**Hand-over note: robot vacuum for flats and small homes**

The customer sells household goods through discount shops and wants a round robot vacuum cleaner that also wipes the floor. The buyers have hard floors and want dust, hair and small crumbs gone without doing anything themselves. No map, app or dock is wanted; a random path will do. It is a cheap product, and price decides the order. They plan 200,000 a year.

What it must do:
- Pass under furniture with 70 mm of room. The body is at most 250 mm across; soft parts may stand past it.
- Weigh no more than 650 g, so that anyone lifts it with one hand.
- Run for one hour on a charge. The carton will say 3.7 V and 4 W.
- Give 1,000 Pa of suction and pick up crumbs of 1 mm.
- Hold 20 g of dust, and be emptied without tools.
- Travel at 0.15 m/s or more.
- Fetch dirt from the foot of a wall that it runs along.
- Free itself from walls and chair legs without help.
- Wipe with a cloth that the user can take off and wash.

Charging is from any USB supply within six hours. The customer's USB type C plug has an overmould of 12.35 x 6.5 mm, which has to go in all the way.

Rough use to expect: people will start it with a toe, and somebody will lean on whatever has been left open. Allow 10 N at its outer edge.

It is used indoors, in dry rooms with hair and grit on the floor. Users should be able to change worn sweeping parts and the battery with an ordinary screwdriver.

**Design reasoning**

## What the hour leaves for suction

One hour at 4 W needs 4 Wh. A single 18650 cell of 3.7 V and 1.2 Ah holds 4.4 Wh when new, but only 3.6 Wh once it has aged to 80 %. I take 1.5 Ah, which holds 5.6 Wh and, aged, still 4.4 Wh. I allow the fan 0.6 A and everything that moves 0.5 A, so 1.1 A x 3.7 V = 4.1 W.

A 60 mm impeller at 10,000 rpm has a tip speed of 31 m/s. It gives about 0.5 x 1.2 x 31.4² = 590 Pa with the inlet shut, not 1,000. Reaching 1,000 Pa takes 1.3 times the speed and 1.3³ = 2.2 times the fan's power. The run would drop to some 50 minutes, or 40 with an aged cell. I keep the hour and report the shortfall. Question to the buyer: is 590 Pa enough, or may the carton say (0.6 x 2.2 + 0.5) x 3.7 = 6.7 W, with a faster fan motor, higher current limits, a 2.5 Ah cell and quicker charging?

## One motor to drive, steer and sweep

| Choice | Taken | Alternative | Why it loses |
|---|---|---|---|
| Steering | two wheels locked on one axle, in a turret driven through its swivel axis | a motor for each wheel, with bump switches | a second motor and gearbox, sensors and software, for under 0.1 W of traction |
| Side brushes | geared to the drive motor | a motor for each | each would still need about 40:1 |
| Cloth | floats on light springs | fixed under the base | its thickness would decide how much weight the tyres keep |

The turret stands 65 mm ahead of the centre, and two idler wheels 60 mm behind it. With the mass near the centre, the tyres carry 60/125 of 5 N, or 2.4 N. The cloth takes off about 0.2 N.

**Traction.** The cloth drags with 0.7 N x 0.4 = 0.28 N and rolling adds about 0.15 N, so 0.43 N is needed. The motor gives 1 mN m at 7,000 rpm. A 24-tooth worm wheel and a 10:15 face gear make 36:1. At an efficiency of 0.4 the axle gets 14 mN m. The brushes use about half, which leaves 7 mN m on a 10 mm wheel radius, or 0.7 N.

**At a wall.** On open floor the tyres' scrub, 0.7 x 2.2 N x 9.5 mm = 15 mN m, holds the turret's heading, and the body follows like a trailer. When the body is blocked, the tyres slip at 15 mN m and no longer hold sideways. The shaft then carries 15 / 1.5 / 0.85 = 12 mN m, which swings the turret until the wheels find a free way.

The greased bush resists with about 3 mN m. Its neck is 6 mm across and 13.5 mm long, because the tyres push far below it: 1.5 N at the floor becomes 4.1 N and 2.6 N at its ends. No wire crosses the swivel.

**Brushes.** A 20-tooth gear, moulded in one with the worm wheel, drives two idler gears on the left and three on the right. The extra idler makes the brushes turn against each other, so both sweep inward at the front. They run at 7,000 / 43.2 = 162 rpm.

## Lifting crumbs into a bin over the fan

The fan lies in a scroll moulded into the base. The bin sits above it under the rear lid, with the filter over the fan's eye, so only fine dust can reach the impeller.

Crumbs of 1 mm fall at about 4 m/s. The riser is therefore a slot of 48 x 5.5 mm without a shelf. At 1.4 l/s, an estimate still to be tested, air rises at 5.3 m/s at its top and 4.8 m/s in the slightly wider mouth of the bin's chimney. The chimney keeps dirt from falling back. Below its rim the bin holds about 130 cm³. A soft lip behind the nozzle reaches to 0.5 mm above the floor.

## A cloth that leaves the tyres their grip

Two springs of 0.05 N/mm and the mop's own weight press it down with 0.35 to 0.7 N over its travel, 1.5 mm down and 2.1 mm up. Hook-and-loop strips let the user peel the cloth off.

## Toes and open lids

The start button stands 1.3 mm above its surround. Its legs pass through the circuit board and stop on the gearbox when it is level, so the surround takes the rest of a toe.

The lid hangs on two swan necks whose pivots lie under the deck. With 10 N at its edge, 127 mm from the pivots, each neck takes 635 N mm. At 3.6 x 6.5 mm that is 25 MPa, against about 40 MPa for ABS, and each pivot presses on its keeper with about 60 N. A push toward one corner is worse: 106 mm from the pivots, with 92 % of it on one neck, it makes 975 N mm, 38 MPa and about 90 N. That is too close, and a snapped neck can cut, so the lid is moulded in PC, which stands about 60 MPa but costs more.

## Materials and processes

| Pieces | Material | Process |
|---|---|---|
| Shells, keepers, button, grille, hatch, duct, fan cover and clamp, hoods, filter frame, mop plate | ABS | injection moulding |
| Lid, light pipe | PC | injection moulding |
| Turret, drive wheels, all gears but the worm | acetal | injection moulding |
| Worm, gearbox case and cover, motor cap | PA6 | injection moulding |
| Bin; its cover, impeller, idler wheels, brush hubs | PS; PP | injection moulding; hubs then drilled |
| Axle, drive shaft | cold-heading steel | headed, knurled |
| Tyres; scraper lip | natural rubber; TPE | pressed; extruded and cut |
| Gaskets; filter and mop cloths | foam; felt | die-cut |
| Mop springs | stainless steel | coiled |
| Main board, USB board | FR4 | etched, reflowed |

At this volume tools pay for themselves, so pieces combine jobs: the gearbox case is also the turret's bush and the brush spindles' bearing. PA6 against acetal gives a slippery pair.

Moulding asks for draft, 1° on walls and 0.6° on ribs. Where steel shuts on steel, as in the windows for the lid's arms, it asks for 3°. The pinion and the idler gears have teeth and bore in one mould half, so that they run true.

Motors, cell, pins, plugs, switch, bristles and the 41 screws are bought.

## Leads that stay in the base

The main board sits on the gearbox under the button, so the top shell carries no lead. Cell, USB board and both motors plug into it, and no plug fits its neighbour's socket. The controller stops both motors after a second above 1.1 A in either.

## Assembly and service

1. Lip, duct, mop plate, idlers, fan and USB board go into the base.
2. The gearbox is built apart, its wheel set last, and screwed in. The grille, cell and hatch follow.
3. The board is plugged in and the robot run while still open.
4. The button is stood on its switch. The top shell comes down over it with bin and lid, held by six screws from below.
5. Brushes and cloth go on last.

The user lifts out the bin by two finger wells. Each brush, and the battery hatch, has one screw.

## Check against the brief

| Target | Verdict |
|---|---|
| 250 mm across, 70 mm high | met: 225 and 60 mm |
| 650 g | 510 to 580 g estimated; to be weighed |
| One hour | 5.6 / 4.1 = 1.4 h with a new cell, and 4.4 / 4.1 = 1.1 h with one aged to 80 %; to be tested |
| 3.7 V, 4 W | 4.1 W by the currents I allow; to be measured before the carton is printed |
| 1,000 Pa | **missed**: 590 Pa at best |
| 1 mm crumbs | to be tested; the fan may settle below 10,000 rpm under load |
| 20 g of dust | fits if it packs to 20 / 130 = 0.154 g/cm³ or more; to be tested with fluff |
| 0.15 m/s | 0.20 m/s at 3.7 V, but only just 0.15 m/s at the 3.0 V cut-off; to be tested |
| Foot of a wall | bristles reach 3.5 mm past the widest point; whether the dirt then ends up in the nozzle is to be tested |
| Frees itself | to be tested |
| Emptied without tools | met: catch, lift-out bin, snapped cover |
| Removable, washable cloth | removal met: it peels off its hook-and-loop strips; washing it with the sewn-on loops is to be tested |
| Brushes and battery by screwdriver | met: one screw each, from below |
| USB plug, six hours | plug fits the wall: opening 7 mm high, 12.5 mm at its narrowest; to go in all the way it needs a socket flush with the board's edge, which isn't in the model yet; 1.5 / 0.3 = 5 h plus taper with the 1.5 Ah cell, to be tested; any USB charger gives 0.3 A, but a type C supply only if the socket has its two 5.1 kΩ resistors, which must be added to the USB board |
| 10 N on the open lid | to be tested: 25 MPa in the necks when pushed in the middle, but 38 MPa toward a corner, too close to the 40 of ABS, hence PC with about 60 |
| Toe on the button | to be tested |
| Low price | not costed; pieces, tools and assembly must be priced before release |

Besides the suction, one more need is missed, and that can't stay: nothing senses a stair edge, so it must not run near open stairs. It could fall on someone, so infrared floor sensors must stop the drive motor in time, after which the user has to carry it away from the edge; their number and places are to be worked out, and they add cost.

Two weak spots stay open. The pan under the face gear is only 1.2 mm above the floor, so rugs will stop it; the buyer must say whether that will do. If the turret's bush runs dry, escape from walls suffers first; a long run in hair and grit must show whether the bush needs a seal.

The model below has neither the floor sensors nor a faster fan yet. Before release:

1. Place the floor sensors and try them at a stair.
2. Push the open lid's corner with 10 N.
3. Get the buyer's answers on suction and rugs.
4. Add the USB socket and its resistors, then price pieces, tools and assembly.

design.py (build123d, millimetres) builds the pieces and their assembly, and ends with product, the parts list, where each made piece names the folder of its shop programs. Its other words: bodies: what moves as one, the first standing still; joins: how the copies of a body hold; joints: a tree, each at 0 in the pose drawn; after: joints that move first; holds_by: the pair that keeps a setting, or hand, or load; lifted: off the floor for this move; flexible: thin and springy; stops: copies that meet at the end of a range; couples: gears, screws, belts and cables; followers: pushed along until they touch; rolls: how it runs on the floor; springs: their two ends; cables: drawn only; order: each copy with the way it comes from, and how far; show: about six seconds of the product at work; comes_out: pulls right out; along: threaded on before the wire is fixed; limbs: a latch, tab or flap that bends as part of its piece; yearly: how many are made in a year; spec: the ratings, loads, sizes and flows of such a product; turn: leaves its place by turning; drives: what moves each axis; tools: tool points with their payload. Part 1 of 3:

FILE: design.py
"""Round robot vacuum cleaner: a swivelling drive turret, two side brushes, a fan, a lift-out bin and a mop.

The origin is on the floor under the middle of the disc; +y is forward. Housings are built in that frame,
turning parts about their own axis at the height at which they work.
"""
import functools
import math

from build123d import *


# ---------------------------------------------------------------- moulding practice and fasteners
WALL, THIN, RIB = 1.6, 1.3, 1.1
DRAFT, RIB_DRAFT, SHUT_DRAFT = 1.0, 0.6, 3.0
RUN, SLIP, PRESS = 0.2, 0.1, 0.08  # on the diameter: running fit, location, interference
LEAD = 0.3  # lead-in chamfer
SCREW_D, SCREW_L = 2.3, 8  # thread-forming
SHELL_SCREW_D, SHELL_SCREW_L = 2.6, 10
PILOT, CLEAR, BOSS_D, CORE_D, PILOT_DEPTH = 1.9, 2.7, 5.0, 2.8, 7.0
SHAFT_D = 2.0

# ---------------------------------------------------------------- body
BODY_R, TOP = 112.5, 58
UNDER, SEAM, SEAM_GAP = 6, 15, 0.4
FLOOR = UNDER + WALL
RIM_R, RIM_IN, RIM_ROUND = 112, 104.5, 2
DECK_R, DECK_SLOPE, GROOVE_Z = 100, 1.2, 55
DECK_UNDER = TOP - WALL
SKIRT_Z = SEAM + SEAM_GAP
SKIRT_IN = BODY_R - WALL
TONGUE_R, TONGUE_TOP = SKIRT_IN - 0.6, 17.5  # the base's lip inside the skirt
NOTCH_Y, NOTCH_W, NOTCH_R = 21.5, 8, 107
RECESS_W, SCOOP_W, SCOOP_R, SCOOP_Z = 27, 23, 97.5, 52
TOWERS = [(s * x, y) for x, y in ((55, 87), (100, -24), (55, -87)) for s in (-1, 1)]
TOWER_BORE, TOWER_SEAT, TOWER_TOP, SHELL_BOSS_D = 5.6, 38, 40, 5.6
GRILLE_W, GRILLE_TOP, GRILLE_CORNER, GRILLE_LAP = 120, 32, 5, 2.5  # its ends lean by the shut-off's draft
SLOT_L, SLOT_H, SLOT_PITCH, SLOT_ROW, SLOT_ROWS, SLOT_Z = 12, 1.8, 15, 3.3, 4, 19.2

# ---------------------------------------------------------------- lid, hinge and well
LID_R, LID_FRONT, LID_CORNER, LID_T, LID_GAP = 93.5, 22.6, 14, 1.8, 0.7
LEDGE_Z, LEDGE_W = TOP - LID_T, 2
WELL_Z = 31.5
LID_OPEN = 100
HINGE_Y, HINGE_Z, PIVOT_D, PIVOT_L = 34, 54.1, 4, 4.5
PIVOT_SEAT = (PIVOT_D + RUN) / 2
ARM_X, ARM_T, ARM_R, ARM_W = 71, 4, 11.6, 6.5  # swan necks
KEEPER_X, KEEPER_Y, KEEPER_Z, KEEPER_W, KEEPER_UNDER, HEEL_Y = 77.5, 39.6, 49.5, 8.4, 46, 46.5
DECK_RIBS, DECK_RIB_Z = (66, 83.5), 50  # on both sides of each hinge
CATCH_W, CATCH_R, CATCH_Z, CATCH_TIP, CATCH_BITE, CATCH_RAMP, CATCH_BEND = 16, 89.9, 38, 32.3, 0.7, 35, 5.5

# ---------------------------------------------------------------- button and boards
BUTTON_Y, BUTTON_L, BUTTON_W, BUTTON_END = 42.5, 42.4, 27, 12
BUTTON_TOP, BUTTON_DOME, BUTTON_ROUND = 60, 220, 0.8
BUTTON_TRAVEL = 1.3  # the switch closes after 0.5; its silicone stem yields until the button stands on its legs, level with the surround
BUTTON_FLOAT = 0.5  # under the deck, for the tolerances between gearbox and shell
BUTTON_LEGS, LEG_D, LEG_HOLE = [(s * 21.3, BUTTON_Y) for s in (-1, 1)], 2.4, 3.7
BUTTON_FLANGE = DECK_UNDER - BUTTON_FLOAT - THIN
BEZEL_W, BEZEL_H, BUTTON_GAP = 2.0, 0.7, 0.25
LIGHT_Y, LIGHT_D, LIGHT_SEAT = 36.7, 2.2, 56
BOARD_T, BOARD_TOP, BOARD_L, BOARD_W, BOARD_Y = 1.6, 46.5, 84, 27, 41
BOARD_UNDER = BOARD_TOP - BOARD_T
BOARD_SCREWS = [(s * 35.5, BUTTON_Y) for s in (-1, 1)]
SWITCH_H = 5  # tact switch 6 x 6 x 5
PLUGS = {"PH": (2.0, 0.95, 4.8, 7.6, 6.25), "XH": (2.5, 1.2, 6.1, 11.5, 9.2)}  # JST, side entry: pitch, end wall, height, depth, pins behind the mouth
MOUTH_X, PLUG_IN, PLUG_OUT = 41.75, 5, 2
# side, y, series and poles of each socket: no plug fits its neighbour
SOCKETS = {"usb": (-1, 33.5, "PH", 3), "drive": (-1, 49.5, "PH", 2), "cell": (1, 33.5, "XH", 3), "fan": (1, 49.5, "PH", 2)}
USB_X, USB_TOP, USB_L, USB_W, USB_NOSE = -110.4, 16, 19, 24, 11
USB_SCREWS = [(-99.5, s * 8.2) for s in (-1, 1)]
USB_PADS = [(-94, s * 2) for s in (1, -1)]
USB_MOUTH_W, USB_MOUTH_Z = 13, (9.4, 16.4)  # takes the overmould of a USB type C plug, 12.35 x 6.5

# ---------------------------------------------------------------- drive turret
TURRET_Y, TURRET_D, COLLAR_D, NECK_D, THRUST_R = 65, 35, 39, 6, 4.2
TURRET_UNDER, TURRET_ROOF, NECK_TOP = 4, 21, 37
TURRET_WELL_D, TURRET_WELL_TOP = 37.4, 20  # the turret rocks 0.9 degrees in its bush, and stays clear of both
TURRET_SCREWS = [(0, s * 12.8) for s in (-1, 1)]
WHEEL_D, RIM_D, TYRE_W, WHEEL_X, WHEEL_W = 20, 16, 4, 6.7, 5
AXLE_Z, AXLE_L, AXLE_FLOAT = WHEEL_D / 2, 30, 0.3
BEARING_X = WHEEL_X + WHEEL_W + AXLE_FLOAT / 2
MODULE, PINION_TEETH, PINION_SHIFT, CROWN_TEETH = 0.8, 10, 0.2, 15
PINION_Z, PINION_TOP, SHAFT_FOOT, JOURNAL_D = 14.2, 18.6, 15.4, 3
CROWN_IN, CROWN_OUT, CROWN_BACKLASH = 5.9, 7.1, 0.22
CROWN_TIP, CROWN_ROOT = 3.55, 5.2  # from the pinion's axis
PAN_R, PAN_X = CROWN_OUT + 0.6, CROWN_TIP - 0.65  # the room for the crown gear in the turret's cap
FINE, WORM_WHEEL_TEETH = 0.5, 24  # module and teeth
WORM_D, WORM_L, WORM_X = 5, 10, -5.5
WORM_LEAD = math.pi * FINE

# ---------------------------------------------------------------- gearbox
BRUSH_X, BRUSH_Y = 70, 55
DRIVE_TEETH, SMALL_TEETH, LARGE_TEETH, BRUSH_TEETH = 20, 20, 30, 36
TRAINS = {-1: [LARGE_TEETH] * 2, 1: [SMALL_TEETH] * 3}  # one idler more on the right turns that brush the other way
GEAR_Z, GEAR_W, END_PLAY = 28.5, 3.5, 0.3
GEAR_TOP = GEAR_Z + GEAR_W
CASE_Z, CASE_TOP, CASE_W, COVER_TOP = 23.5, 33.2, 35.6, 35
PIN_L, PIN_Z = 8, 25.5
CASE_EARS = [(s * x, y) for x, y in ((44, 81.5), (44, 35.8)) for s in (-1, 1)]
COVER_SCREWS = [(s * x, y) for x, y in ((56.9, 71.6), (29.7, 46)) for s in (-1, 1)]
MOTOR_W, MOTOR_H, MOTOR_L, MOTOR_BOSS, MOTOR_SHAFT, MOTOR_X = 20, 15, 25, 6.15, 9.5, -7.5  # 130-size motor
MOTOR_Y = TURRET_Y + (FINE * WORM_WHEEL_TEETH + WORM_D) / 2
MOTOR_Z = COVER_TOP + MOTOR_H / 2
CRADLE = (MOTOR_X - MOTOR_L - RUN, 8, TURRET_Y - 7.6, MOTOR_Y + MOTOR_W / 2 + 0.3)  # inside: x0, x1, y0, y1
CAP_SCREWS = [(CRADLE[1] + 4.2, 71), (CRADLE[0] - 4.2, 60.5)]
BELL_R, BELL_TOP, WORM_WHEEL_TOP = 6.7, 39, MOTOR_Z + 2
SHAFT_SHOULDER, SHAFT_TOP = NECK_TOP + END_PLAY, 49

# ---------------------------------------------------------------- side brushes
BRUSH_R, TUFTS, TUFT_D, TUFT_SLOPE, TUFT_ROOT, TUFT_Z = 46, 6, 2.4, 12, 8, 5.9
TUFT_BEND = 4.4  # the floor bends the bristles up by this angle; free, their tips hang 2 mm below it
HUB_D, HUB_UNDER, HUB_SEAT, HUB_TOP, HEX_AF, HEX_L = 28, 2.4, 5.4, 10.2, 4.4, 3
DISH_D, DISH_Z, SPINDLE_D, SLEEVE_D = 34, 11, 5.8, 9

# ---------------------------------------------------------------- air path
PORT_Y, PORT_L, PORT_W, NOZZLE_Z = 9.5, 48, 5.5, 4
LIP_L, LIP_T, LIP_HEAD, LIP_UNDER = 60, 1.2, 4, 0.5
LIP_Y = PORT_Y - PORT_W / 2 - LIP_T / 2
LAND_Z, GASKET_T, GASKET_W = 28.8, 4, 4  # the bin squeezes the soft foam from 4 to 2.7, with about 5 N
DUCT_SCREWS = [(s * 32.5, PORT_Y) for s in (-1, 1)]
FAN_Y, FAN_D, BLADES, BLADE_TOP = -45, 60, 14, 23.2
FAN_MOTOR_D, FAN_MOTOR_H, FAN_SHAFT = 24.4, 12.4, 18.2  # flat 300-size motor
SCROLL_TOP, OUTLET_END, EYE_D = 24, -95, 34
FAN_SCREWS = [(-36, -17.5), (29.5, -17), (29.5, -70.5), (-46.5, -74)]
SEAT_Z = 14  # top of the low bosses
CLAMP_SCREWS = [(s * 17, FAN_Y) for s in (-1, 1)]
LEAD_ANGLE, LEAD_SLOT = 60, 3.4  # where the fan's lead leaves the scroll
BIN_R, BIN_FRONT, BIN_SIDE, BIN_CHAMFER, BIN_WALL, BIN_TOP = 86, 18, 78, 25, 1.2, 53.8
CHIMNEY_TOP, FILTER_D, FILTER_Z, CLOTH_T = 46.5, 60, 41, 1
SEAL_T, SEAL_W, SEAL_SQUEEZE = 3, 2.5, 0.8  # foam ring round the filter's frame
HOOK_Y, HOOK_W, HOOK_Z, LUG_H = -21, 10, 42, 1.2  # hooks of the bin's cover
GRIP_X, GRIP_Y, GRIP_W, GRIP_L, GRIP_DEPTH = 36, -29, 20, 28, 11  # finger wells, level with the bin's centre of mass
BIN_GATE = (0, -7.5)

# ---------------------------------------------------------------- idlers, cell and mop
IDLER_X, IDLER_Y, IDLER_D, IDLER_W, IDLER_PIN_L = 63.5, -60, 26, 8, 16
HOOD_SCREW_X, EAR_T = 12, 1.8
CELL_D, CELL_L, CELL_Z = 18.6, 69, 18.3  # 18650 cell in its sleeve, with the protection board at its end
BAY_X, BAY_FRONT, BAY_L, BAY_W, LEAD_ROOM = 82, 32, 73, 20.2, 3
BAY_Y = BAY_FRONT - LEAD_ROOM - CELL_L / 2
HATCH_T, HATCH_SCREW = 1.7, (BAY_X, BAY_FRONT - BAY_L - 4.5)
POCKET_X, POCKET_W, POCKET_TOP, POCKET_REAR, POCKET_KNEE = 97, 6.9, 18.1, -16.5, 20  # beside the bay, for the cell's plug
INLINE_BACK, INLINE_MOUTH, INLINE_Z = -3.6, 9.4, 12.7  # the in-line socket
MOP_W, MOP_FRONT, MOP_REAR, MOP_T = 138, 2, -45, 1.5
MOP_Y = (MOP_FRONT + MOP_REAR) / 2
PATCH_L, PATCH_W, PATCH_T, PLATE_T = 128, 10, 1.2, 1.2
PATCH_YS = (MOP_FRONT - PATCH_W / 2, MOP_REAR + PATCH_W / 2)
MOP_POSTS, FLANGE_D = [(s * 48, MOP_Y) for s in (-1, 1)], 7.5
MOP_RISE, MOP_DROP = UNDER - MOP_T - PATCH_T - PLATE_T, 1.5
SPRING_D, SPRING_WIRE, SPRING_COILS, SPRING_FREE = 6.6, 0.3, 6, 11  # 0.05 N/mm: with its own weight the mop presses 0.35 to 0.7 N over its travel
SPRING_FOOT, SPRING_SEAT, SPRING_ROOM = MOP_T + PLATE_T, 10, 7.4
MOP_POST_TOP = SPRING_SEAT + THIN + MOP_DROP
WIRE_D, CELL_WIRE_D = 1.1, 1.3  # 26 and 24 AWG
FAN_CLIP, USB_CLIP, DRIVE_CLIP, CELL_CLIP, CLIP_H = (42, -7), (-72, 0), (-62, 64), (BAY_X, 26.6), 7

UP = (Align.CENTER, Align.CENTER, Align.MIN)
CUT = Mode.SUBTRACT


# ================================================================ features
def lean(height, degrees=DRAFT):
    return abs(height) * math.tan(math.radians(degrees))


def polar(radius, degrees, centre=(0, 0)):
    return centre[0] + radius * math.cos(math.radians(degrees)), centre[1] + radius * math.sin(math.radians(degrees))


def pad(outline, start, end, draft=0.0, mode=Mode.ADD):
    """Extrudes an outline from one height to another; it narrows by the draft on the way."""
    with BuildPart() as prism:
        extrude(outline, amount=abs(end - start), dir=(0, 0, 1), taper=draft)
    upright = (prism.part.center().Z > 0) == (end > start)
    add(Pos(0, 0, start) * (prism.part if upright else prism.part.mirror(Plane.XY)), mode=mode)


def posts(spots, d, root, tip, draft=RIB_DRAFT, mode=Mode.ADD):
    """Round posts or cored holes, d across at the tip and wider at the root."""
    wide, height = d / 2 + lean(tip - root, draft), abs(tip - root)
    with Locations(*[(x, y, min(root, tip)) for x, y in spots]):
        if not draft:
            Cylinder(d / 2, height, align=UP, mode=mode)
        else:
            Cone(*((wide, d / 2) if tip > root else (d / 2, wide)), height, align=UP, mode=mode)


def holes(spots, d, mouth, end, lead=0.0):
    """Straight pin holes, with a lead-in at the mouth."""
    posts(spots, d, mouth, end, 0, CUT)
    if lead:
        posts(spots, d, mouth, mouth + math.copysign(lead, end - mouth), 45, CUT)


def pilots(spots, mouth, end, d=PILOT):
    """Drafted holes for thread-forming screws, d across at the mouth."""
    posts(spots, d - 2 * lean(end - mouth, RIB_DRAFT), mouth, end, mode=CUT)
    posts(spots, d - 0.1, mouth, mouth + math.copysign(LEAD, end - mouth), 45, CUT)


def screw_bosses(spots, root, tip, depth=PILOT_DEPTH):
    posts(spots, BOSS_D, root, tip)
    pilots(spots, tip, tip + math.copysign(depth, root - tip))


def ribs(lines, t, root, tip, draft=RIB_DRAFT, mode=Mode.ADD):
    """Straight ribs between pairs of points, t thick at the tip."""
    grow = 2 * lean(tip - root, draft)
    with BuildSketch() as plan:
        for (x0, y0), (x1, y1) in lines:
            with Locations(((x0 + x1) / 2, (y0 + y1) / 2)):
                Rectangle(math.hypot(x1 - x0, y1 - y0) + grow, t + grow, rotation=math.degrees(math.atan2(y1 - y0, x1 - x0)))
    pad(plan.sketch, root, tip, draft, mode)


def wire_clips(spots, root, width=2 * WIRE_D):
    """Pairs of pegs that pinch a lead running along x."""
    posts([(x, y + s * (width / 2 + 0.95)) for x, y in spots for s in (-1, 1)], 2, root, root + CLIP_H)


def panel(x0, x1, y0, y1, corner=0.0):
    """A rectangle between its edges."""
    with BuildSketch() as plan:
        with Locations(((x0 + x1) / 2, (y0 + y1) / 2)):
            if corner:
                RectangleRounded(abs(x1 - x0), abs(y1 - y0), corner)
            else:
                Rectangle(abs(x1 - x0), abs(y1 - y0))
    return plan.sketch


def section(points, plane=Plane.XZ):
    """A polygon to revolve or extrude; a third number rounds that corner."""
    with BuildSketch(plane) as profile:
        Polygon(*[p[:2] for p in points], align=None)
        for u, v, radius in (p for p in points if len(p) > 2):
            fillet(profile.vertices().sort_by_distance((u, v, 0))[0], radius)
    return profile.sketch


def ears(spots, toward, d=BOSS_D + 0.8):
    """Screw ears, each reaching from its hole to a point of the piece."""
    with BuildSketch() as plan:
        for spot, root in zip(spots, toward):
            SlotCenterPoint(((spot[0] + root[0]) / 2, (spot[1] + root[1]) / 2), spot, d)
    return plan.sketch


def base_radius(module, teeth):
    return module * teeth / 2 * math.cos(math.radians(20))


def half_tooth(module, teeth, radius, backlash=0.0, shift=0.0):
    """Half the angle, in radians, that a 20 degree involute tooth spans at a radius."""
    pressure, involute = math.radians(20), lambda angle: math.tan(angle) - angle
    thickness = module * (math.pi / 2 + 2 * shift * math.tan(pressure)) - backlash
    return thickness / (module * teeth) + involute(pressure) - involute(math.acos(min(base_radius(module, teeth) / radius, 1)))


@functools.cache
def involute_gear(module, teeth, backlash, shift=0.0):
    """A 20 degree spur gear with a tooth on +x; backlash comes off each tooth."""
    base, tip, root = base_radius(module, teeth), module * (teeth / 2 + shift + 1), module * (teeth / 2 + shift - 1.25)
    half = lambda r: math.degrees(half_tooth(module, teeth, r, backlash, shift))
    foot = max(base, root)
    flank = (foot, (foot + tip) / 2 - 0.1 * module, tip)
    with BuildSketch() as tooth:
        with BuildLine():
            for side in (-1, 1):
                ThreePointArc(*[polar(r, side * half(r)) for r in flank])
            Line(polar(tip, -half(tip)), polar(tip, half(tip)))
            Polyline(*[polar(r, side * half(foot)) for r, side in ((foot, -1), (root - 0.2, -1), (root - 0.2, 1), (foot, 1))])
        make_face()
    with BuildSketch() as plan:
        Circle(root)
        with PolarLocations(0, teeth):
            add(tooth.sketch)
    return plan.sketch


# ================================================================ outlines that several pieces share
def lid_outline(grow=0.0):
    with BuildSketch() as plan:
        with Locations(Rot(0, 0, 90)):
            Circle(LID_R + grow)
        add(panel(-BODY_R, BODY_R, LID_FRONT + grow, BODY_R), mode=CUT)
        fillet(plan.vertices().group_by(Axis.Y)[-1], LID_CORNER + grow)
    return plan.sketch


def button_outline(grow=0.0):
    """An oval of four arcs."""
    a, b, end = BUTTON_L / 2 + grow, BUTTON_W / 2 + grow, BUTTON_END + grow
    side = (a * a + b * b - 2 * a * end) / (2 * (b - end))
    x, y = polar(end, math.degrees(math.atan2(side - b, a - end)), (a - end, 0))
    with BuildSketch() as plan:
        with BuildLine():
            for s in (-1, 1):
                ThreePointArc((s * x, BUTTON_Y - y), (s * a, BUTTON_Y), (s * x, BUTTON_Y + y))
                ThreePointArc((-x, BUTTON_Y + s * y), (0, BUTTON_Y + s * b), (x, BUTTON_Y + s * y))
        make_face()
    return plan.sketch


def grille_outline(grow=0.0):
    """Seen from the rear."""
    half, top = GRILLE_W / 2 + grow, GRILLE_TOP + grow
    upper = half - lean(top - SEAM, SHUT_DRAFT)
    return section([(-half, SEAM), (half, SEAM), (upper, top, GRILLE_CORNER + grow), (-upper, top, GRILLE_CORNER + grow)])


def notch_outline(grow=0.0):
    with BuildSketch() as plan:
        with Locations((0, NOTCH_Y)):
            Rectangle(2.2 * BODY_R, NOTCH_W + 2 * grow)
        Circle(NOTCH_R - grow, mode=CUT)
    return plan.sketch


def bin_outline(grow=0.0):
    side, front, cut = BIN_SIDE + grow, BIN_FRONT + grow, BIN_CHAMFER + 0.6 * grow
    with BuildSketch() as plan:
        Polygon((-side, -BODY_R), (side, -BODY_R), (side, front - cut), (side - cut, front), (cut - side, front), (-side, front - cut), align=None)
        with Locations(Rot(0, 0, 90)):
            Circle(BIN_R + grow, mode=Mode.INTERSECT)
        fillet(plan.vertices(), 8 + grow)
    return plan.sketch


def port_outline(grow=0.0):
    return panel(-PORT_L / 2 - grow, PORT_L / 2 + grow, PORT_Y - PORT_W / 2 - grow, PORT_Y + PORT_W / 2 + grow, 1.5 + grow)


def scroll_outline(grow=0.0, end=OUTLET_END):
    """The fan's volute: two arcs that open anticlockwise from the tongue, and the outlet to the rear."""
    small, large, right = 34, 39.5, 36
    left, tongue, mouth = right - 2 * large - grow, (-14 + grow, FAN_Y - 30), (-6 + grow, end)
    with BuildSketch() as plan:
        with BuildLine():
            ThreePointArc((right + grow, FAN_Y), (right - large, FAN_Y + large + grow), (left, FAN_Y))
            turn = polar(small + grow, -118 + 3 * grow, (right - small, FAN_Y))
            Polyline((left, FAN_Y), (left, end), mouth, turn)
            ThreePointArc(turn, polar(small + grow, -60, (right - small, FAN_Y)), (right + grow, FAN_Y))
        make_face()
        fillet(plan.vertices().sort_by_distance((*tongue, 0))[0], 0.8)
    return plan.sketch


def case_outline(grow=0.0):
    with BuildSketch() as plan:
        for s in (-1, 1):
            SlotCenterPoint((s * BRUSH_X / 2, (TURRET_Y + BRUSH_Y) / 2), (s * BRUSH_X, BRUSH_Y), CASE_W + 2 * grow)
        fillet(plan.vertices().filter_by_position(Axis.X, -0.1, 0.1).sort_by(Axis.Y)[0], 20 - grow)
    return plan.sketch


def cradle_outline(grow=0.0):
    return panel(CRADLE[0] - grow, CRADLE[1] + grow, CRADLE[2] - grow, CRADLE[3] + grow, 1.5 + grow)


def gear_train(side):
    """Teeth, centre and angle of each gear from the first idler to the brush; spare length is shared out as play."""
    teeth = [DRIVE_TEETH, *TRAINS[side], BRUSH_TEETH]
    steps = [MODULE * (a + b) / 2 for a, b in zip(teeth, teeth[1:])]
    reach, heading = math.hypot(BRUSH_X, BRUSH_Y - TURRET_Y), math.degrees(math.atan2(BRUSH_Y - TURRET_Y, side * BRUSH_X))
    train, along, angle = [], 0, 0
    for before, count, step in zip(teeth, teeth[1:], steps):
        along += step + (reach - sum(steps)) / len(steps)
        angle = heading + 180 + 180 / count + (heading - angle) * before / count
        train.append((count, polar(along, heading, (0, TURRET_Y)), angle % (360 / count)))
    return train


BRUSHES = [(s * BRUSH_X, BRUSH_Y) for s in (-1, 1)]
GEAR_PINS = [spot for s in (-1, 1) for _, spot, _ in gear_train(s)[:-1]]
IDLERS = [(s * IDLER_X, IDLER_Y) for s in (-1, 1)]
HOOD_SCREWS = [(x + s * HOOD_SCREW_X, y) for x, y in IDLERS for s in (-1, 1)]
KEEPER_SCREWS = [(s * KEEPER_X, KEEPER_Y) for s in (-1, 1)]
TURRET, FAN, CENTRE = [(0, TURRET_Y)], [(0, FAN_Y)], [(0, 0)]


# ================================================================ top shell, lid and button
@functools.cache
def shell_skin(inset=0.0):
    """The top shell as a solid, with every face set in by inset."""
    top, groove, low = TOP - inset, GROOVE_Z - inset, SKIRT_Z - inset
    with BuildPart() as skin:
        # skirt, rim band, groove and deck
        revolve(section([(0, low), (BODY_R - inset, low), (RIM_R - inset, top, RIM_ROUND - inset), (RIM_IN + inset, top, 0.5), (RIM_IN - 0.2 + inset, groove, 0.5 + inset / 2),
                         (DECK_R + DECK_SLOPE - 0.7 * inset, groove, 0.5 + inset / 2), (DECK_R - 0.7 * inset, top, 1), (0, top)]), Axis.Z)
        # side notches, down the skirt and across the rim band
        pad(notch_outline(inset), TOP + 1, low - 1, RIB_DRAFT, CUT)
        for s in (-1, 1):
            pad(panel(s * (DECK_R + 0.2), s * BODY_R, NOTCH_Y - NOTCH_W / 2 - inset, NOTCH_Y + NOTCH_W / 2 + inset), TOP + 1, groove, RIB_DRAFT, CUT)
        # seat of the lid, and the well for the bin
        pad(lid_outline(LID_GAP + inset), TOP + 1, LEDGE_Z - inset, 0, CUT)
        pad(lid_outline(inset - LEDGE_W), LEDGE_Z, WELL_Z - inset, DRAFT, CUT)
        # finger recess with its scoop
        pad(panel(-RECESS_W / 2 - inset, RECESS_W / 2 + inset, -DECK_R - 2, -LID_R + 5), TOP + 1, groove, DRAFT, CUT)
        pad(panel(-SCOOP_W / 2 - inset, SCOOP_W / 2 + inset, -SCOOP_R - inset, -LID_R + 10, 4.5 + inset), GROOVE_Z, SCOOP_Z - inset, 15, CUT)
    return skin.part


@functools.cache
def well_windows():
    """What is cut from the well's wall for the lid's arms; the sides lean enough for steel to shut on steel."""
    with BuildPart() as windows:
        for s in (-1, 1):
            pad(panel(s * (ARM_X - ARM_T / 2 - 1.4), s * (ARM_X + ARM_T / 2 + PIVOT_L + 1.3), 15, LID_FRONT + LID_GAP), LEDGE_Z + 0.5, 39, SHUT_DRAFT)
    return windows.part


@functools.cache
def catch_window():
    """An arch in the well's rear wall; the lid's catch springs in under its top edge."""
    with BuildPart() as window:
        pad(panel(-CATCH_W / 2 - 1.4, CATCH_W / 2 + 1.4, -LID_R - 2.5, 0.3 - CATCH_R), WELL_Z - WALL - SLIP, CATCH_Z, SHUT_DRAFT)
    return window.part


def make_top_shell():
    with BuildPart() as shell:
        add(shell_skin())
        with BuildPart(mode=CUT):
            add(shell_skin(WALL))
            # the bosses of the six shell screws stay standing, each with a rib to the skirt
            posts(TOWERS, SHELL_BOSS_D, TOP, TOWER_TOP, mode=CUT)
            spokes = [math.degrees(math.atan2(y, x)) for x, y in TOWERS]
            ribs([(polar(RIM_IN, a), polar(BODY_R, a)) for a in spokes], 0.9, TOP, TOWER_TOP + 6, mode=CUT)
            # so do the ribs that tie each hinge to the well's wall
            ribs([((s * x, LID_FRONT - 3), (s * x, HEEL_Y + 4)) for s in (-1, 1) for x in DECK_RIBS], 0.9, TOP, DECK_RIB_Z, mode=CUT)
        pilots(TOWERS, TOWER_TOP, TOWER_TOP + 13, 2.15)
        # raised surround and hole for the button
        pad(button_outline(BEZEL_W), TOP, TOP + BEZEL_H, 25)
        pad(button_outline(BUTTON_GAP), DECK_UNDER, TOP + BEZEL_H, 0, CUT)
        pad(button_outline(BUTTON_GAP + 0.7), TOP + BEZEL_H, TOP, 45, CUT)
        pad(button_outline(BUTTON_GAP + 0.6), DECK_UNDER, DECK_UNDER + 0.6, 45, CUT)  # finds the button as the shell comes down
        # lead-in for the lid's catch, at the edge of the scoop
        edge = LID_R - LEDGE_W - lean(LEDGE_Z - SCOOP_Z)
        with BuildPart(mode=CUT):
            revolve(section([(0, SCOOP_Z - 3), (edge - 0.2, SCOOP_Z - 3), (edge + 1, SCOOP_Z), (0, SCOOP_Z)]), Axis.Z)
            pad(panel(-CATCH_W / 2 - 1.5, CATCH_W / 2 + 1.5, -DECK_R, -BIN_R), SCOOP_Z, CATCH_Z, SHUT_DRAFT, Mode.INTERSECT)
        # windows for the lid's arms and catch
        add(catch_window(), mode=CUT)
        add(well_windows(), mode=CUT)
        # openings in the well's floor for the two gaskets and the bin's gate mark, and stops round the bin
        pad(port_outline(GASKET_W + 0.7), WELL_Z - WALL, WELL_Z, 0, CUT)
        holes(FAN, EYE_D + 4 * GASKET_W, WELL_Z, WELL_Z - WALL)
        holes([BIN_GATE], 6, WELL_Z, WELL_Z - WALL)
        stop, slant = 0.9, BIN_SIDE + BIN_FRONT - BIN_CHAMFER + 1.3
        ribs([line for s in (-1, 1) for line in (((s * (BIN_SIDE + stop), -26), (s * (BIN_SIDE + stop), -16)), ((s * 63, slant - 63), (s * 70, slant - 70)),
                                                 (polar(BIN_R + stop + 0.1, -90 + s * 25), polar(BIN_R + stop + 0.1, -90 + s * 31)))], THIN, WELL_Z, WELL_Z + 4, 5)
        # saddles of the lid's pivots, with a boss and a heel for each keeper
        crown, front, foot = HINGE_Z + PIVOT_SEAT, HINGE_Y + PIVOT_SEAT, HINGE_Z - PIVOT_SEAT + RUN
        saddle = section([(HINGE_Y - 1, DECK_UNDER), (HINGE_Y - 1, crown), (front, crown, 0.8), (front + 0.05, foot), (front + 1.2, foot), (front + 1.3, DECK_UNDER)], Plane.YZ)
        for x, y in KEEPER_SCREWS:
            with BuildPart(mode=Mode.ADD):
                extrude(Pos(x, 0, 0) * saddle, amount=KEEPER_W, both=True)
                pad(panel(x - KEEPER_W / 2, x + KEEPER_W / 2, HINGE_Y - 5, HEEL_Y), DECK_UNDER, KEEPER_Z, DRAFT, Mode.INTERSECT)
            ribs([((x, y + 2), (x, HEEL_Y)), ((x - 2.4, HEEL_Y), (x + 2.4, HEEL_Y))], 0.9, DECK_UNDER, KEEPER_Z)
        screw_bosses(KEEPER_SCREWS, DECK_UNDER, KEEPER_Z)
        # openings in the skirt for the exhaust grille and the charging plug
        add(skirt_openings(), mode=CUT)
    return shell.part


@functools.cache
def skirt_openings():
    with BuildPart() as openings:
        pad(panel(-BODY_R, BODY_R, -BODY_R - 2, -85), SEAM, TOP, SHUT_DRAFT)
        extrude(grille_outline(RUN), amount=2 * BODY_R, both=True, mode=Mode.INTERSECT)
        posts(CENTRE, 2 * (SKIRT_IN - 3), SEAM - 1, TOP, SHUT_DRAFT, CUT)
        pad(panel(-BODY_R - 2, -SKIRT_IN + 1, -USB_MOUTH_W / 2, USB_MOUTH_W / 2), SEAM, USB_MOUTH_Z[1], SHUT_DRAFT)
    return openings.part


def round_hinge(radius, degrees, offset=0.0):
    """A point (y, z) about the lid's axis; the angle counts from the rear upward, as the lid opens."""
    c, s = math.cos(math.radians(degrees)), math.sin(math.radians(degrees))
    return HINGE_Y - radius * c + offset * s, HINGE_Z + radius * s + offset * c


def arm_slab(side):
    """The drafted flanks of a swan neck."""
    return panel(side * ARM_X - ARM_T / 2, side * ARM_X + ARM_T / 2, 10, 50)


def make_lid():
    outer = ARM_R + ARM_W
    stop = LEDGE_Z - WALL - HINGE_Z  # open, the arm's flank lies under the deck's edge
    rise = lambda r: math.degrees(math.asin((LEDGE_Z + 0.5 - HINGE_Z) / r))
    with BuildPart() as lid:
        pad(lid_outline(), LEDGE_Z, TOP)
        fillet(lid.edges().group_by(Axis.Z)[-1], 0.5)
        # stiffening rim and two ribs that hold the bin down
        with BuildSketch() as rim:
            add(lid_outline(-LEDGE_W - 0.6))
            add(lid_outline(-LEDGE_W - 0.6 - THIN), mode=CUT)
            with Locations((0, -LID_R)):
                Rectangle(CATCH_W + 8, 14, mode=CUT)
        pad(rim.sketch, LEDGE_Z, LEDGE_Z - 2.8)
        ribs([((s * 32, 12), (s * 32, -72)) for s in (-1, 1)], THIN, LEDGE_Z, BIN_TOP + BIN_WALL)
        # swan necks with their pivots
        with BuildSketch(Plane.YZ) as neck:
            with BuildLine():
                inner_end = round_hinge(math.sqrt(ARM_R**2 - stop**2), -LID_OPEN, stop)
                outer_end = round_hinge(math.sqrt(outer**2 - (stop - ARM_W) ** 2), -LID_OPEN, stop - ARM_W)
                ThreePointArc(round_hinge(ARM_R, rise(ARM_R)), round_hinge(ARM_R, -45), inner_end)
                ThreePointArc(round_hinge(outer, rise(outer)), round_hinge(outer, -45), outer_end)
                Line(round_hinge(ARM_R, rise(ARM_R)), round_hinge(outer, rise(outer)))
                Polyline(inner_end, round_hinge(0, -LID_OPEN, stop), round_hinge(0.6, -LID_OPEN, stop - ARM_W), outer_end)
            make_face()
            with Locations((HINGE_Y, HINGE_Z)):
                Circle(PIVOT_D / 2 + 0.15)
        for s in (-1, 1):
            with BuildPart(mode=Mode.ADD):
                extrude(Pos(s * ARM_X, 0, 0) * neck.sketch, amount=ARM_T, both=True)
                pad(arm_slab(s), TOP, WELL_Z, RIB_DRAFT, Mode.INTERSECT)
            # a gusset spreads the neck's moment into the lid
            with BuildPart(mode=Mode.ADD):
                root = HINGE_Y - outer + 2
                extrude(Pos(s * ARM_X, 0, 0) * section([(root, LEDGE_Z), (root, LEDGE_Z - 7), (root - 17, LEDGE_Z - 0.8), (root - 17, LEDGE_Z)], Plane.YZ), amount=ARM_T, both=True)
                ribs([((s * ARM_X, root + 1), (s * ARM_X, root - 18))], RIB, LEDGE_Z, LEDGE_Z - 8, mode=Mode.INTERSECT)
            with Locations(Plane.YZ.offset(s * (ARM_X + (ARM_T / 2 + PIVOT_L) / 2))), Locations((HINGE_Y, HINGE_Z)):
                Cylinder(PIVOT_D / 2, ARM_T / 2 + PIVOT_L)
        # Sprung catch, set back so that a finger gets under the edge. Its tip swings 2 mm outward as the lid rises, so it lies that far inside the well
        # and the long ramp meets the edge first: about 6 N shut the lid, and as much on the short ramp opens it
        edge = LID_R - LEDGE_W - lean(LEDGE_Z - CATCH_Z)
        barb, ramp = edge + CATCH_BITE, lambda r: CATCH_Z - SLIP - (r - edge) / math.tan(math.radians(CATCH_RAMP))
        with BuildPart(mode=Mode.ADD):
            revolve(section([(CATCH_R, LEDGE_Z), (CATCH_R, ramp(CATCH_R)), (barb, ramp(barb)), (barb, ramp(barb) - 0.3), (CATCH_R - 0.5, CATCH_TIP),
                             (CATCH_R - 1.15, CATCH_TIP), (CATCH_R - 1.4, LEDGE_Z)]), Axis.Z)
            pad(panel(-CATCH_W / 2, CATCH_W / 2, -DECK_R, -85), TOP, WELL_Z, DRAFT, Mode.INTERSECT)
    return lid.part


@functools.cache
def keeper_slot():
    """Open at the front, where steel shuts on steel."""
    half = BOSS_D / 2 + RUN + SLIP
    with BuildPart() as slot:
        pad(panel(-half, half, -half, HEEL_Y - KEEPER_Y + 2.5), HINGE_Z - PIVOT_SEAT, KEEPER_Z, SHUT_DRAFT)
    return slot.part


def make_keeper():
    """A channel that closes a pivot's saddle from below and behind, and straddles the shell's boss and heel; the origin is on the screw's axis"""
    half, slot, top = KEEPER_W / 2, BOSS_D / 2 + RUN, HINGE_Z - PIVOT_SEAT
    rear, front = HINGE_Y - PIVOT_SEAT - KEEPER_Y, HEEL_Y - KEEPER_Y + 1.5
    with BuildPart() as keeper:
        pad(panel(-half, half, rear - WALL, front), top, KEEPER_UNDER, DRAFT)
        pad(panel(-half, half, rear - WALL, rear), top, HINGE_Z + 1.2, DRAFT)
        add(keeper_slot(), mode=CUT)
        pad(panel(-slot, slot, -slot, front + 1), KEEPER_UNDER, KEEPER_Z - WALL, DRAFT, CUT)
        pad(panel(-slot, slot, rear, -slot - WALL), KEEPER_UNDER, top - WALL, DRAFT, CUT)
        holes(CENTRE, CLEAR, KEEPER_Z, KEEPER_Z - WALL)
    return keeper.part


def button_dome(inset=0.0):
    with BuildPart() as dome:
        radius, centre = BUTTON_DOME - inset, (0, BUTTON_TOP - BUTTON_DOME)
        with BuildSketch(Plane.XZ.offset(-BUTTON_Y)):
            with BuildLine():
                crown = ThreePointArc(*[polar(radius, a, centre) for a in (90, 86, 82)])
                Polyline(crown @ 1, ((crown @ 1).X, BOARD_TOP), (0, BOARD_TOP), crown @ 0)
            make_face()
        revolve(axis=Axis((0, BUTTON_Y, 0), (0, 0, 1)))
    return dome.part


def make_button():
    with BuildPart() as button:
        pad(button_outline(), BUTTON_FLANGE + THIN, BUTTON_TOP + 1, RIB_DRAFT)
        add(button_dome(), mode=Mode.INTERSECT)
        fillet(button.faces().sort_by(Axis.Z)[-1].outer_wire().edges(), BUTTON_ROUND)
        pad(button_outline(1.5), BUTTON_FLANGE, BUTTON_FLANGE + THIN)
        with BuildPart(mode=CUT):
            pad(button_outline(-THIN), BUTTON_FLANGE, BUTTON_TOP, DRAFT)
            add(button_dome(WALL), mode=Mode.INTERSECT)
        # two legs, which stand in the board's holes and stop on the gearbox; plunger, and the sleeve of the light pipe
        posts(BUTTON_LEGS, LEG_D, BUTTON_FLANGE, BOARD_UNDER)
        inside = BUTTON_TOP - WALL + 0.3
        ribs([((-2.2, BUTTON_Y), (2.2, BUTTON_Y)), ((0, BUTTON_Y - 2.2), (0, BUTTON_Y + 2.2))], 1.0, inside, BOARD_TOP + SWITCH_H)
        posts([(0, LIGHT_Y)], LIGHT_D + 2.2, inside, LIGHT_SEAT)
        holes([(0, LIGHT_Y)], LIGHT_D + SLIP, LIGHT_SEAT, BUTTON_TOP, LEAD)
    return button.part


def make_light_pipe():
    tip, foot = BUTTON_TOP - 0.1, BOARD_TOP + BUTTON_TRAVEL + 1.4
    with BuildPart() as pipe:
        revolve(section([(0, foot), (1.5, foot), (1.6, LIGHT_SEAT), (LIGHT_D / 2, LIGHT_SEAT), (LIGHT_D / 2, tip - 0.2), (LIGHT_D / 2 - 0.2, tip), (0, tip)]), Axis.Z)
    return pipe.part


def skirt_radius(z):
    return BODY_R - (BODY_R - RIM_R) * (z - SKIRT_Z) / (TOP - SKIRT_Z)


def skirt_band(inner, outer, z0, z1):
    """The section of a band that follows the skirt, between two depths under its skin."""
    return section([(skirt_radius(z0) - inner, z0), (skirt_radius(z0) - outer, z0), (skirt_radius(z1) - outer, z1), (skirt_radius(z1) - inner, z1)])


def make_exhaust_grille():
    back = WALL + SLIP
    with BuildPart() as grille:
        revolve(skirt_band(back, 0, SEAM, GRILLE_TOP), Axis.Z)
        extrude(grille_outline(), amount=BODY_R + 2, dir=(0, -1, 0), mode=Mode.INTERSECT)
        # a flange along the ends and the top lies behind the skirt
        with BuildPart(mode=Mode.ADD):
            revolve(skirt_band(back + RIB, back, TONGUE_TOP + 0.5, GRILLE_TOP + GRILLE_LAP), Axis.Z)
            pad(panel(-GRILLE_W / 2 - GRILLE_LAP, GRILLE_W / 2 + GRILLE_LAP, -BODY_R - 1, -60), SEAM, TOP, 0, Mode.INTERSECT)
            pad(panel(-GRILLE_W / 2 + GRILLE_CORNER, GRILLE_W / 2 - GRILLE_CORNER, -BODY_R - 1, -50), SEAM, GRILLE_TOP - 1.4, 0, CUT)
        # staggered rows of slots
        with BuildSketch(Plane.XZ.offset(60)):
            for odd in (0, 1):
                with Locations(*[(0, SLOT_Z + row * SLOT_ROW) for row in range(odd, SLOT_ROWS, 2)]), GridLocations(SLOT_PITCH, 0, 7 - odd, 1):
                    SlotOverall(SLOT_L, SLOT_H)
        extrude(amount=60, mode=CUT)
    return grille.part


# ================================================================ base
@functools.cache
def bay_room(grow=0.0):
    """The room of the cell, open below."""
    with BuildPart() as room:
        pad(panel(BAY_X - BAY_W / 2 - grow, BAY_X + BAY_W / 2 + grow, BAY_FRONT - BAY_L - grow, BAY_FRONT + grow), UNDER, CELL_Z + CELL_D / 2 + grow, DRAFT)
        fillet(room.edges().group_by(Axis.Z)[-1].filter_by(Axis.Y), CELL_D / 2 - 0.2 + grow)
    return room.part


def pocket_outlet(grow=0.0):
    """Wide enough for the plug of the supply lead to pass."""
    return panel(POCKET_X - POCKET_W / 2 - grow, POCKET_X + POCKET_W / 2 + grow, POCKET_REAR - grow, INLINE_BACK - 1.6 + grow)


def pocket_cover(grow=0.0, inner=BAY_X, rear=POCKET_REAR):
    """The wing of the hatch; it narrows toward the front, inside the base's rim."""
    outer = POCKET_X + POCKET_W / 2 + grow
    return section([(inner, rear - grow), (outer, rear - grow), (outer, POCKET_KNEE + grow / 4), (outer - 5, BAY_FRONT + grow), (inner, BAY_FRONT + grow)], Plane.XY)


@functools.cache
def plug_pocket():
    """A nest for the cell's plug and socket, open below, with a slit at each end for their leads and a way to the cell's end."""
    x0, x1, end = POCKET_X - POCKET_W / 2, POCKET_X + POCKET_W / 2, INLINE_MOUTH + PLUG_OUT
    with BuildPart() as pocket:
        for outline in (panel(x0, x1, INLINE_BACK - END_PLAY, end + END_PLAY), panel(x0 + 1.6, x1 - 1.6, POCKET_REAR + 2, POCKET_KNEE - 2),
                        pocket_cover(0, BAY_X + 5, end + 1.6), pocket_outlet()):
            pad(outline, UNDER, POCKET_TOP, DRAFT)
    return pocket.part


@functools.cache
def bay_slot():
    """Takes the hatch's tab."""
    with BuildPart() as slot:
        pad(panel(BAY_X - 6.5, BAY_X + 6.5, BAY_FRONT - 1.4, BAY_FRONT + 4.2), WELL_Z - 1, FLOOR, SHUT_DRAFT)
    return slot.part


@functools.cache
def usb_mouth():
    with BuildPart() as mouth:
        pad(panel(-BODY_R - 2, -104, -USB_MOUTH_W / 2 - 0.2, USB_MOUTH_W / 2 + 0.2), TONGUE_TOP + 0.5, USB_MOUTH_Z[0], SHUT_DRAFT)
    return mouth.part


def hatch_ear(grow=0.0):
    return ears([HATCH_SCREW], [(BAY_X, HATCH_SCREW[1] + 5)], 7 + 2 * grow)


def tall_bosses(spots, top):
    """Screw bosses on the base's floor, cored from below up to their pilots."""
    screw_bosses(spots, FLOOR, top)
    posts(spots, CORE_D, UNDER, top - PILOT_DEPTH - THIN, mode=CUT)

def make_base():
    edge, tongue_in = SEAM - UNDER, TONGUE_R - RIB
    flat = BODY_R - edge
    with BuildPart() as base:
        with BuildSketch(Plane.XZ):
            with BuildLine():
                ThreePointArc(*[polar(edge, a, (flat, SEAM)) for a in (-90, -45, 0)])
                inner = ThreePointArc(*[polar(edge - WALL, a, (flat, SEAM)) for a in (-90, -60, -35)])
                Polyline((BODY_R, SEAM), (TONGUE_R, SEAM), (TONGUE_R, TONGUE_TOP - 0.5), (TONGUE_R - 0.2, TONGUE_TOP), (tongue_in + 0.05, TONGUE_TOP), inner @ 1)
                Polyline((flat, FLOOR), (0, FLOOR), (0, UNDER), (flat, UNDER))
            make_face()
        revolve(axis=Axis.Z)
        # the walls of the side notches rise from the rounded rim
        with BuildPart(mode=Mode.ADD):
            pad(notch_outline(WALL), UNDER + 1, SEAM, DRAFT)
            # so do the dishes of the brushes, and two ribs that back the grille
            posts(BRUSHES, DISH_D + 2 * WALL, UNDER + 1, DISH_Z + WALL, SHUT_DRAFT)
            ribs([(polar(100, -90 + s * 16), polar(tongue_in + SLIP, -90 + s * 16)) for s in (-1, 1)], RIB, UNDER + 1, GRILLE_TOP + 2)
            ribs([(polar(108, -90 + s * 16), polar(tongue_in + 0.5, -90 + s * 16)) for s in (-1, 1)], RIB, UNDER + 1, TONGUE_TOP - 0.6)
            add(base_dish(WALL / 2), mode=Mode.INTERSECT)
        pad(notch_outline(WALL + 0.1), TONGUE_TOP, SEAM, 0, CUT)
        pad(notch_outline(-0.35), UNDER - 1, SEAM, RIB_DRAFT, CUT)
        # towers of the shell screws, each with a socket for the shell's boss
        posts(TOWERS, TOWER_BORE + 2 * THIN, FLOOR - 0.5, TOWER_TOP + 1.2)
        posts(TOWERS, TOWER_BORE, UNDER, TOWER_SEAT, mode=CUT)
        holes(TOWERS, SHELL_SCREW_D + 0.4, TOWER_SEAT, TOWER_TOP)
        posts(TOWERS, SHELL_BOSS_D + RUN, TOWER_TOP + 1.2, TOWER_TOP, 8, CUT)
        # well of the turret, dishes of the brushes, posts of the gearbox
        posts(TURRET, TURRET_WELL_D + 2 * THIN, FLOOR, TURRET_WELL_TOP)
        posts(TURRET, TURRET_WELL_D, UNDER, TURRET_WELL_TOP, mode=CUT)
        posts(BRUSHES, DISH_D, UNDER, DISH_Z, SHUT_DRAFT, CUT)
        with BuildSketch() as slots:  # long in x, where shrinkage and the nylon's swelling add up
            with Locations(*BRUSHES):
                SlotCenterToCenter(1.4, SLEEVE_D + RUN)
        pad(slots.sketch, DISH_Z + WALL, DISH_Z, 0, CUT)
        pad(slots.sketch, DISH_Z + WALL - LEAD, DISH_Z + WALL, -45, CUT)
        tall_bosses(CASE_EARS, CASE_Z)
        # opening for the duct's nozzle, and the slit of the lip
        pad(port_outline(THIN), UNDER, FLOOR, 0, CUT)
        pad(panel(-LIP_L / 2 - SLIP, LIP_L / 2 + SLIP, LIP_Y - LIP_T / 2 - SLIP, LIP_Y + LIP_T / 2 + SLIP), UNDER, FLOOR, 0, CUT)
        holes(DUCT_SCREWS, CLEAR, UNDER, FLOOR)
        # cups of the mop's springs, which guide its posts
        posts(MOP_POSTS, SPRING_ROOM + 2 * THIN, FLOOR, SPRING_SEAT + THIN, DRAFT)
        posts(MOP_POSTS, SPRING_ROOM, UNDER, SPRING_SEAT, DRAFT, CUT)
        holes(MOP_POSTS, BOSS_D + 0.6, SPRING_SEAT, SPRING_SEAT + THIN)
        # scroll of the fan, cradle of its motor and the way out for its lead
        with BuildPart(mode=Mode.ADD):
            pad(scroll_outline(THIN + 0.2), FLOOR - 0.5, SCROLL_TOP, RIB_DRAFT)
            pad(scroll_outline(0, OUTLET_END - 3), SCROLL_TOP, FLOOR - 0.5, RIB_DRAFT, CUT)
            posts(FAN, FAN_MOTOR_D + 2 * THIN, FLOOR, FLOOR + 2.8, 0)
            holes(FAN, FAN_MOTOR_D + RUN, FLOOR + 2.8, FLOOR, LEAD)
            ribs([(polar(8, LEAD_ANGLE, FAN[0]), polar(45, LEAD_ANGLE, FAN[0]))], LEAD_SLOT, SCROLL_TOP, FLOOR, mode=CUT)
        tall_bosses(FAN_SCREWS, SCROLL_TOP)
        screw_bosses(CLAMP_SCREWS, FLOOR, SEAT_Z)
        # pockets of the idlers, with saddles for their pins
        for x, y in IDLERS:
            a, b = IDLER_W / 2 + 0.3, IDLER_D / 2 + 1.1
            pad(panel(x - a - WALL, x + a + WALL, y - b - WALL, y + b + WALL, 2), FLOOR, SEAT_Z, DRAFT)
            pad(panel(x - HOOD_SCREW_X, x + HOOD_SCREW_X, y - 2, y + 2), FLOOR, SEAT_Z, DRAFT)
            pad(panel(x - a, x + a, y - b, y + b, 0.8), SEAT_Z, UNDER, RIB_DRAFT, CUT)
            pad(panel(x - IDLER_PIN_L / 2 - RUN, x + IDLER_PIN_L / 2 + RUN, y - (SHAFT_D + SLIP) / 2, y + (SHAFT_D + SLIP) / 2), SEAT_Z, SEAT_Z - SHAFT_D, 0, CUT)
        screw_bosses(HOOD_SCREWS, FLOOR, SEAT_Z)
        # bay of the cell, with the pocket of its plug and the seat of the hatch's ear
        add(bay_room(THIN))
        pad(pocket_cover(THIN), FLOOR, POCKET_TOP + THIN, DRAFT)
        pad(hatch_ear(THIN + RUN), FLOOR, UNDER + HATCH_T + WALL)
        posts([HATCH_SCREW], BOSS_D, FLOOR, FLOOR + PILOT_DEPTH + THIN)
        add(bay_room(), mode=CUT)
        add(plug_pocket(), mode=CUT)
        pad(pocket_outlet(), UNDER, POCKET_TOP + THIN, DRAFT, CUT)
        pad(pocket_cover(), UNDER, UNDER + HATCH_T, 0, CUT)
        pad(hatch_ear(RUN), UNDER, UNDER + HATCH_T, 0, CUT)
        pilots([HATCH_SCREW], UNDER + HATCH_T, UNDER + HATCH_T + PILOT_DEPTH)
        # a stop for the cell's end keeps the room of its lead free
        with BuildPart(mode=Mode.ADD):
            pad(panel(BAY_X - 5, BAY_X + 5, BAY_FRONT - LEAD_ROOM + END_PLAY, BAY_FRONT), CELL_Z + CELL_D / 2 + THIN, CELL_Z + 4, DRAFT)
            add(bay_room(THIN / 2), mode=Mode.INTERSECT)
        add(bay_slot(), mode=CUT)
        # posts and mouth for the charging board
        screw_bosses(USB_SCREWS, FLOOR, USB_TOP - BOARD_T)
        add(usb_mouth(), mode=CUT)
        # floor ribs and wire clips
        ribs([((-96, -34), (-42, -34)), ((-58, -34), (-58, 41)), ((-96, 22), (-58, 22)), ((35.2, -34), (71.4, -34)), ((56, -34), (56, 43)),
              ((0, 84), (0, 103)), ((17, -80), (48, -86))], 1.0, FLOOR, FLOOR + 2.8, 0)
        wire_clips([FAN_CLIP, USB_CLIP], FLOOR)
        wire_clips([CELL_CLIP], CELL_Z + CELL_D / 2 + THIN / 2, 3 * CELL_WIRE_D)
    return base.part


@functools.cache
def base_dish(inset):
    """The inside of the base, up to a depth under its skin."""
    with BuildPart() as dish:
        revolve(section([(0, UNDER + inset), (BODY_R - inset, UNDER + inset, SEAM - UNDER - inset), (BODY_R - inset, TOP), (0, TOP)]), Axis.Z)
    return dish.part


def make_battery_hatch():
    """Held by a tab and one screw"""
    top, half = UNDER + HATCH_T, BAY_W / 2 - RUN
    with BuildPart() as hatch:
        pad(panel(BAY_X - half, BAY_X + half, BAY_FRONT - BAY_L + RUN, BAY_FRONT - RUN, 0.5), UNDER, top)
        pad(hatch_ear(), UNDER, top)
        pad(pocket_cover(-RUN), UNDER, top)
        holes([HATCH_SCREW], CLEAR, UNDER, top)
        pad(panel(BAY_X - 5, BAY_X + 5, BAY_FRONT - 2.4, BAY_FRONT + 2.2), top, top + 1.2)
        ribs([((BAY_X + s * 7.5, BAY_Y - 27), (BAY_X + s * 7.5, BAY_Y + 27)) for s in (-1, 1)], RIB, top, top + 3)
    return hatch.part


def make_cell_pad():
    """Presses the cell into its bay"""
    with BuildPart() as foam:
        pad(panel(-4, 4, -25, 25, 1), 0, 2)
    return foam.part


def make_idler_wheel():
    """About its own axis"""
    r, w = IDLER_D / 2, IDLER_W / 2
    half = [(2.5, w), (2.6, 0.7), (r - 1.8, 0.7), (r - 1.7, w - 0.6), (r - 0.6, w - 0.6, 0.5)]
    with BuildPart() as wheel:
        revolve(section([(0, w), *half, (r, 0), *[(p[0], -p[1], *p[2:]) for p in reversed(half)], (0, -w)]), Axis.Z)
        holes(CENTRE, SHAFT_D + RUN, w, -w, LEAD)
    return wheel.part


def make_wheel_hood():
    """Covers an idler and traps its pin"""
    a, b = IDLER_W / 2 + 0.3, IDLER_D / 2 + 1.1
    with BuildPart() as hood:
        pad(panel(-a - WALL, a + WALL, -b - WALL - THIN, b + WALL + THIN, 1), SEAT_Z, SEAT_Z + EAR_T)
        pad(ears([(HOOD_SCREW_X, 0)], [(-HOOD_SCREW_X, 0)]), SEAT_Z, SEAT_Z + EAR_T)
        for grow, mode in ((THIN, Mode.ADD), (0, CUT)):
            with BuildPart(mode=mode):
                with Locations(Plane.YZ), Locations((0, IDLER_D / 2)):
                    Cylinder(b + grow, 3 * IDLER_W)
                pad(panel(-a - grow - 0.2, a + grow + 0.2, -IDLER_D, IDLER_D), SEAT_Z, WELL_Z, DRAFT, Mode.INTERSECT)
        holes([(s * HOOD_SCREW_X, 0) for s in (-1, 1)], CLEAR, SEAT_Z, SEAT_Z + EAR_T)
        ribs([((-3, s * (b + WALL + 0.7)), (3, s * (b + WALL + 0.7))) for s in (-1, 1)], 1.0, SEAT_Z, SEAT_Z - 1.5)
    return hood.part


def mop_outline():
    return panel(-MOP_W / 2, MOP_W / 2, MOP_REAR, MOP_FRONT, 4)


def make_mop_cloth():
    """Lies behind the lip and the brushes' sweep"""
    with BuildPart() as mop:
        pad(mop_outline(), 0, MOP_T)
    return mop.part


def make_mop_plate():
    """Floats on two posts and backs the cloth; its long edges step up over the hook-and-loop strips"""
    edge, step, top = (MOP_FRONT - MOP_REAR) / 2, (MOP_FRONT - MOP_REAR) / 2 - PATCH_W - END_PLAY, UNDER - MOP_RISE
    half = [(step - PATCH_T, MOP_T), (step, MOP_T + PATCH_T), (edge, MOP_T + PATCH_T), (edge, top), (step - 0.5, top), (step - PATCH_T - 0.5, SPRING_FOOT)]
    with BuildPart() as plate:
        extrude(section([(MOP_Y + y, z) for y, z in half + [(-y, z) for y, z in reversed(half)]], Plane.YZ), amount=MOP_W / 2, both=True)
        pad(mop_outline(), MOP_T, top, 0, Mode.INTERSECT)
        screw_bosses(MOP_POSTS, SPRING_FOOT, MOP_POST_TOP, MOP_POST_TOP - SPRING_FOOT)
    return plate.part


def make_mop_spring():
    """At its fitted length"""
    with BuildPart() as spring:
        posts(CENTRE, SPRING_D, 0, SPRING_SEAT - SPRING_FOOT, 0)
        holes(CENTRE, SPRING_D - 2 * SPRING_WIRE, 0, SPRING_SEAT - SPRING_FOOT)
    return spring.part


# ================================================================ air path
@functools.cache
def lip_seat():
    """The duct's rear wall ends on the lip's head, and clamps it."""
    with BuildPart() as seat:
        pad(panel(-LIP_L / 2, LIP_L / 2, LIP_Y - LIP_HEAD, LIP_Y + LIP_T), NOZZLE_Z, FLOOR + LIP_T - 0.2, SHUT_DRAFT)
    return seat.part


def make_inlet_duct():
    """An upright riser of one section, with no shelf for dirt to settle on; its foot stands through the base as the nozzle."""
    under, (reach, _) = LAND_Z - WALL, DUCT_SCREWS[1]
    with BuildPart() as duct:
        # land for the gasket, and the riser
        pad(panel(-reach - 4, reach + 4, PORT_Y - PORT_W / 2 - GASKET_W, PORT_Y + PORT_W / 2 + GASKET_W, 3), under, LAND_Z)
        pad(port_outline(THIN), under, NOZZLE_Z, RIB_DRAFT)
        pad(port_outline(), LAND_Z, NOZZLE_Z, RIB_DRAFT, CUT)
        # two legs, cored from above and tied to the riser
        ribs([((s * (PORT_L / 2 + 0.7), PORT_Y), (s * (reach - 2), PORT_Y)) for s in (-1, 1)], RIB, under, FLOOR + 2)
        screw_bosses(DUCT_SCREWS, under, FLOOR)
        posts(DUCT_SCREWS, CORE_D, LAND_Z, FLOOR + PILOT_DEPTH + THIN, mode=CUT)
        add(lip_seat(), mode=CUT)
    return duct.part


LIP_SECTION = [(0.2 - LIP_T / 2, LIP_UNDER), (LIP_T / 2, LIP_UNDER), (LIP_T / 2, FLOOR + LIP_T), (LIP_T / 2 - LIP_HEAD, FLOOR + LIP_T), (LIP_T / 2 - LIP_HEAD, FLOOR), (-LIP_T / 2, FLOOR)]


def make_scraper_lip():
    """A length of soft angle profile, which is the nozzle's rear wall; the duct clamps its head."""
    with BuildPart() as lip:
        extrude(section(LIP_SECTION, Plane.YZ), amount=LIP_L / 2, both=True)
    return lip.part


def make_inlet_gasket():
    with BuildPart() as gasket:
        pad(port_outline(GASKET_W), 0, GASKET_T)
        pad(port_outline(), 0, GASKET_T, 0, CUT)
    return gasket.part


def make_fan_gasket():
    with BuildPart() as gasket:
        posts(CENTRE, EYE_D + 3 * GASKET_W, 0, GASKET_T, 0)
        holes(CENTRE, EYE_D, 0, GASKET_T)
    return gasket.part


def make_fan_clamp():
    """A hat that holds the fan motor down in its cradle; on the fan's axis."""
    r, top = FAN_MOTOR_D / 2 + SLIP, FLOOR + FAN_MOTOR_H
    spots = [(x, 0) for x, _ in CLAMP_SCREWS]
    with BuildPart() as clamp:
        pad(ears(spots[:1], spots[1:]), SEAT_Z, SEAT_Z + EAR_T)
        posts(CENTRE, 2 * (r + 1.2), SEAT_Z, top + 1.2, DRAFT)
        posts(CENTRE, 2 * r, SEAT_Z, top, DRAFT, CUT)
        holes(CENTRE, 6.4, top, top + 1.2, LEAD)
        holes(spots, CLEAR, SEAT_Z, SEAT_Z + EAR_T)
    return clamp.part


IMPELLER_HUB = FLOOR + FAN_MOTOR_H + 2.2
IMPELLER_UNDER = [(0, IMPELLER_HUB), (14.6, IMPELLER_HUB), (20.4, 18.6), (23, 13.4), (FAN_D / 2, 12.4)]


def make_impeller():
    """A dished plate over the motor, with blades that curve back from its anticlockwise turn."""
    hub, rim = IMPELLER_HUB, IMPELLER_UNDER[-1][1]
    with BuildPart() as impeller:
        with BuildSketch() as blade:
            with BuildLine():
                ThreePointArc(polar(19.5, 0), polar(24.5, -9), polar(FAN_D / 2 - 1, -22))
            SlotArc(blade.pending_edges[0], 1.3)
        with BuildSketch() as blades:
            with PolarLocations(0, BLADES):
                add(blade.sketch)
        pad(blades.sketch, rim, BLADE_TOP, DRAFT)
        revolve(section([*IMPELLER_UNDER, (FAN_D / 2, 0), (0, 0)]), Axis.Z, mode=CUT)
        revolve(section([*IMPELLER_UNDER, (FAN_D / 2, rim + 1.1), (23.8, 14.4), (21.3, 19.3), (14.9, hub + 1.1), (2.9, hub + 1.1), (2.6, hub + 4.4, 1), (0, hub + 4.4)]), Axis.Z)
        holes(CENTRE, SHAFT_D - PRESS, hub, FLOOR + FAN_SHAFT, LEAD)
    return impeller.part
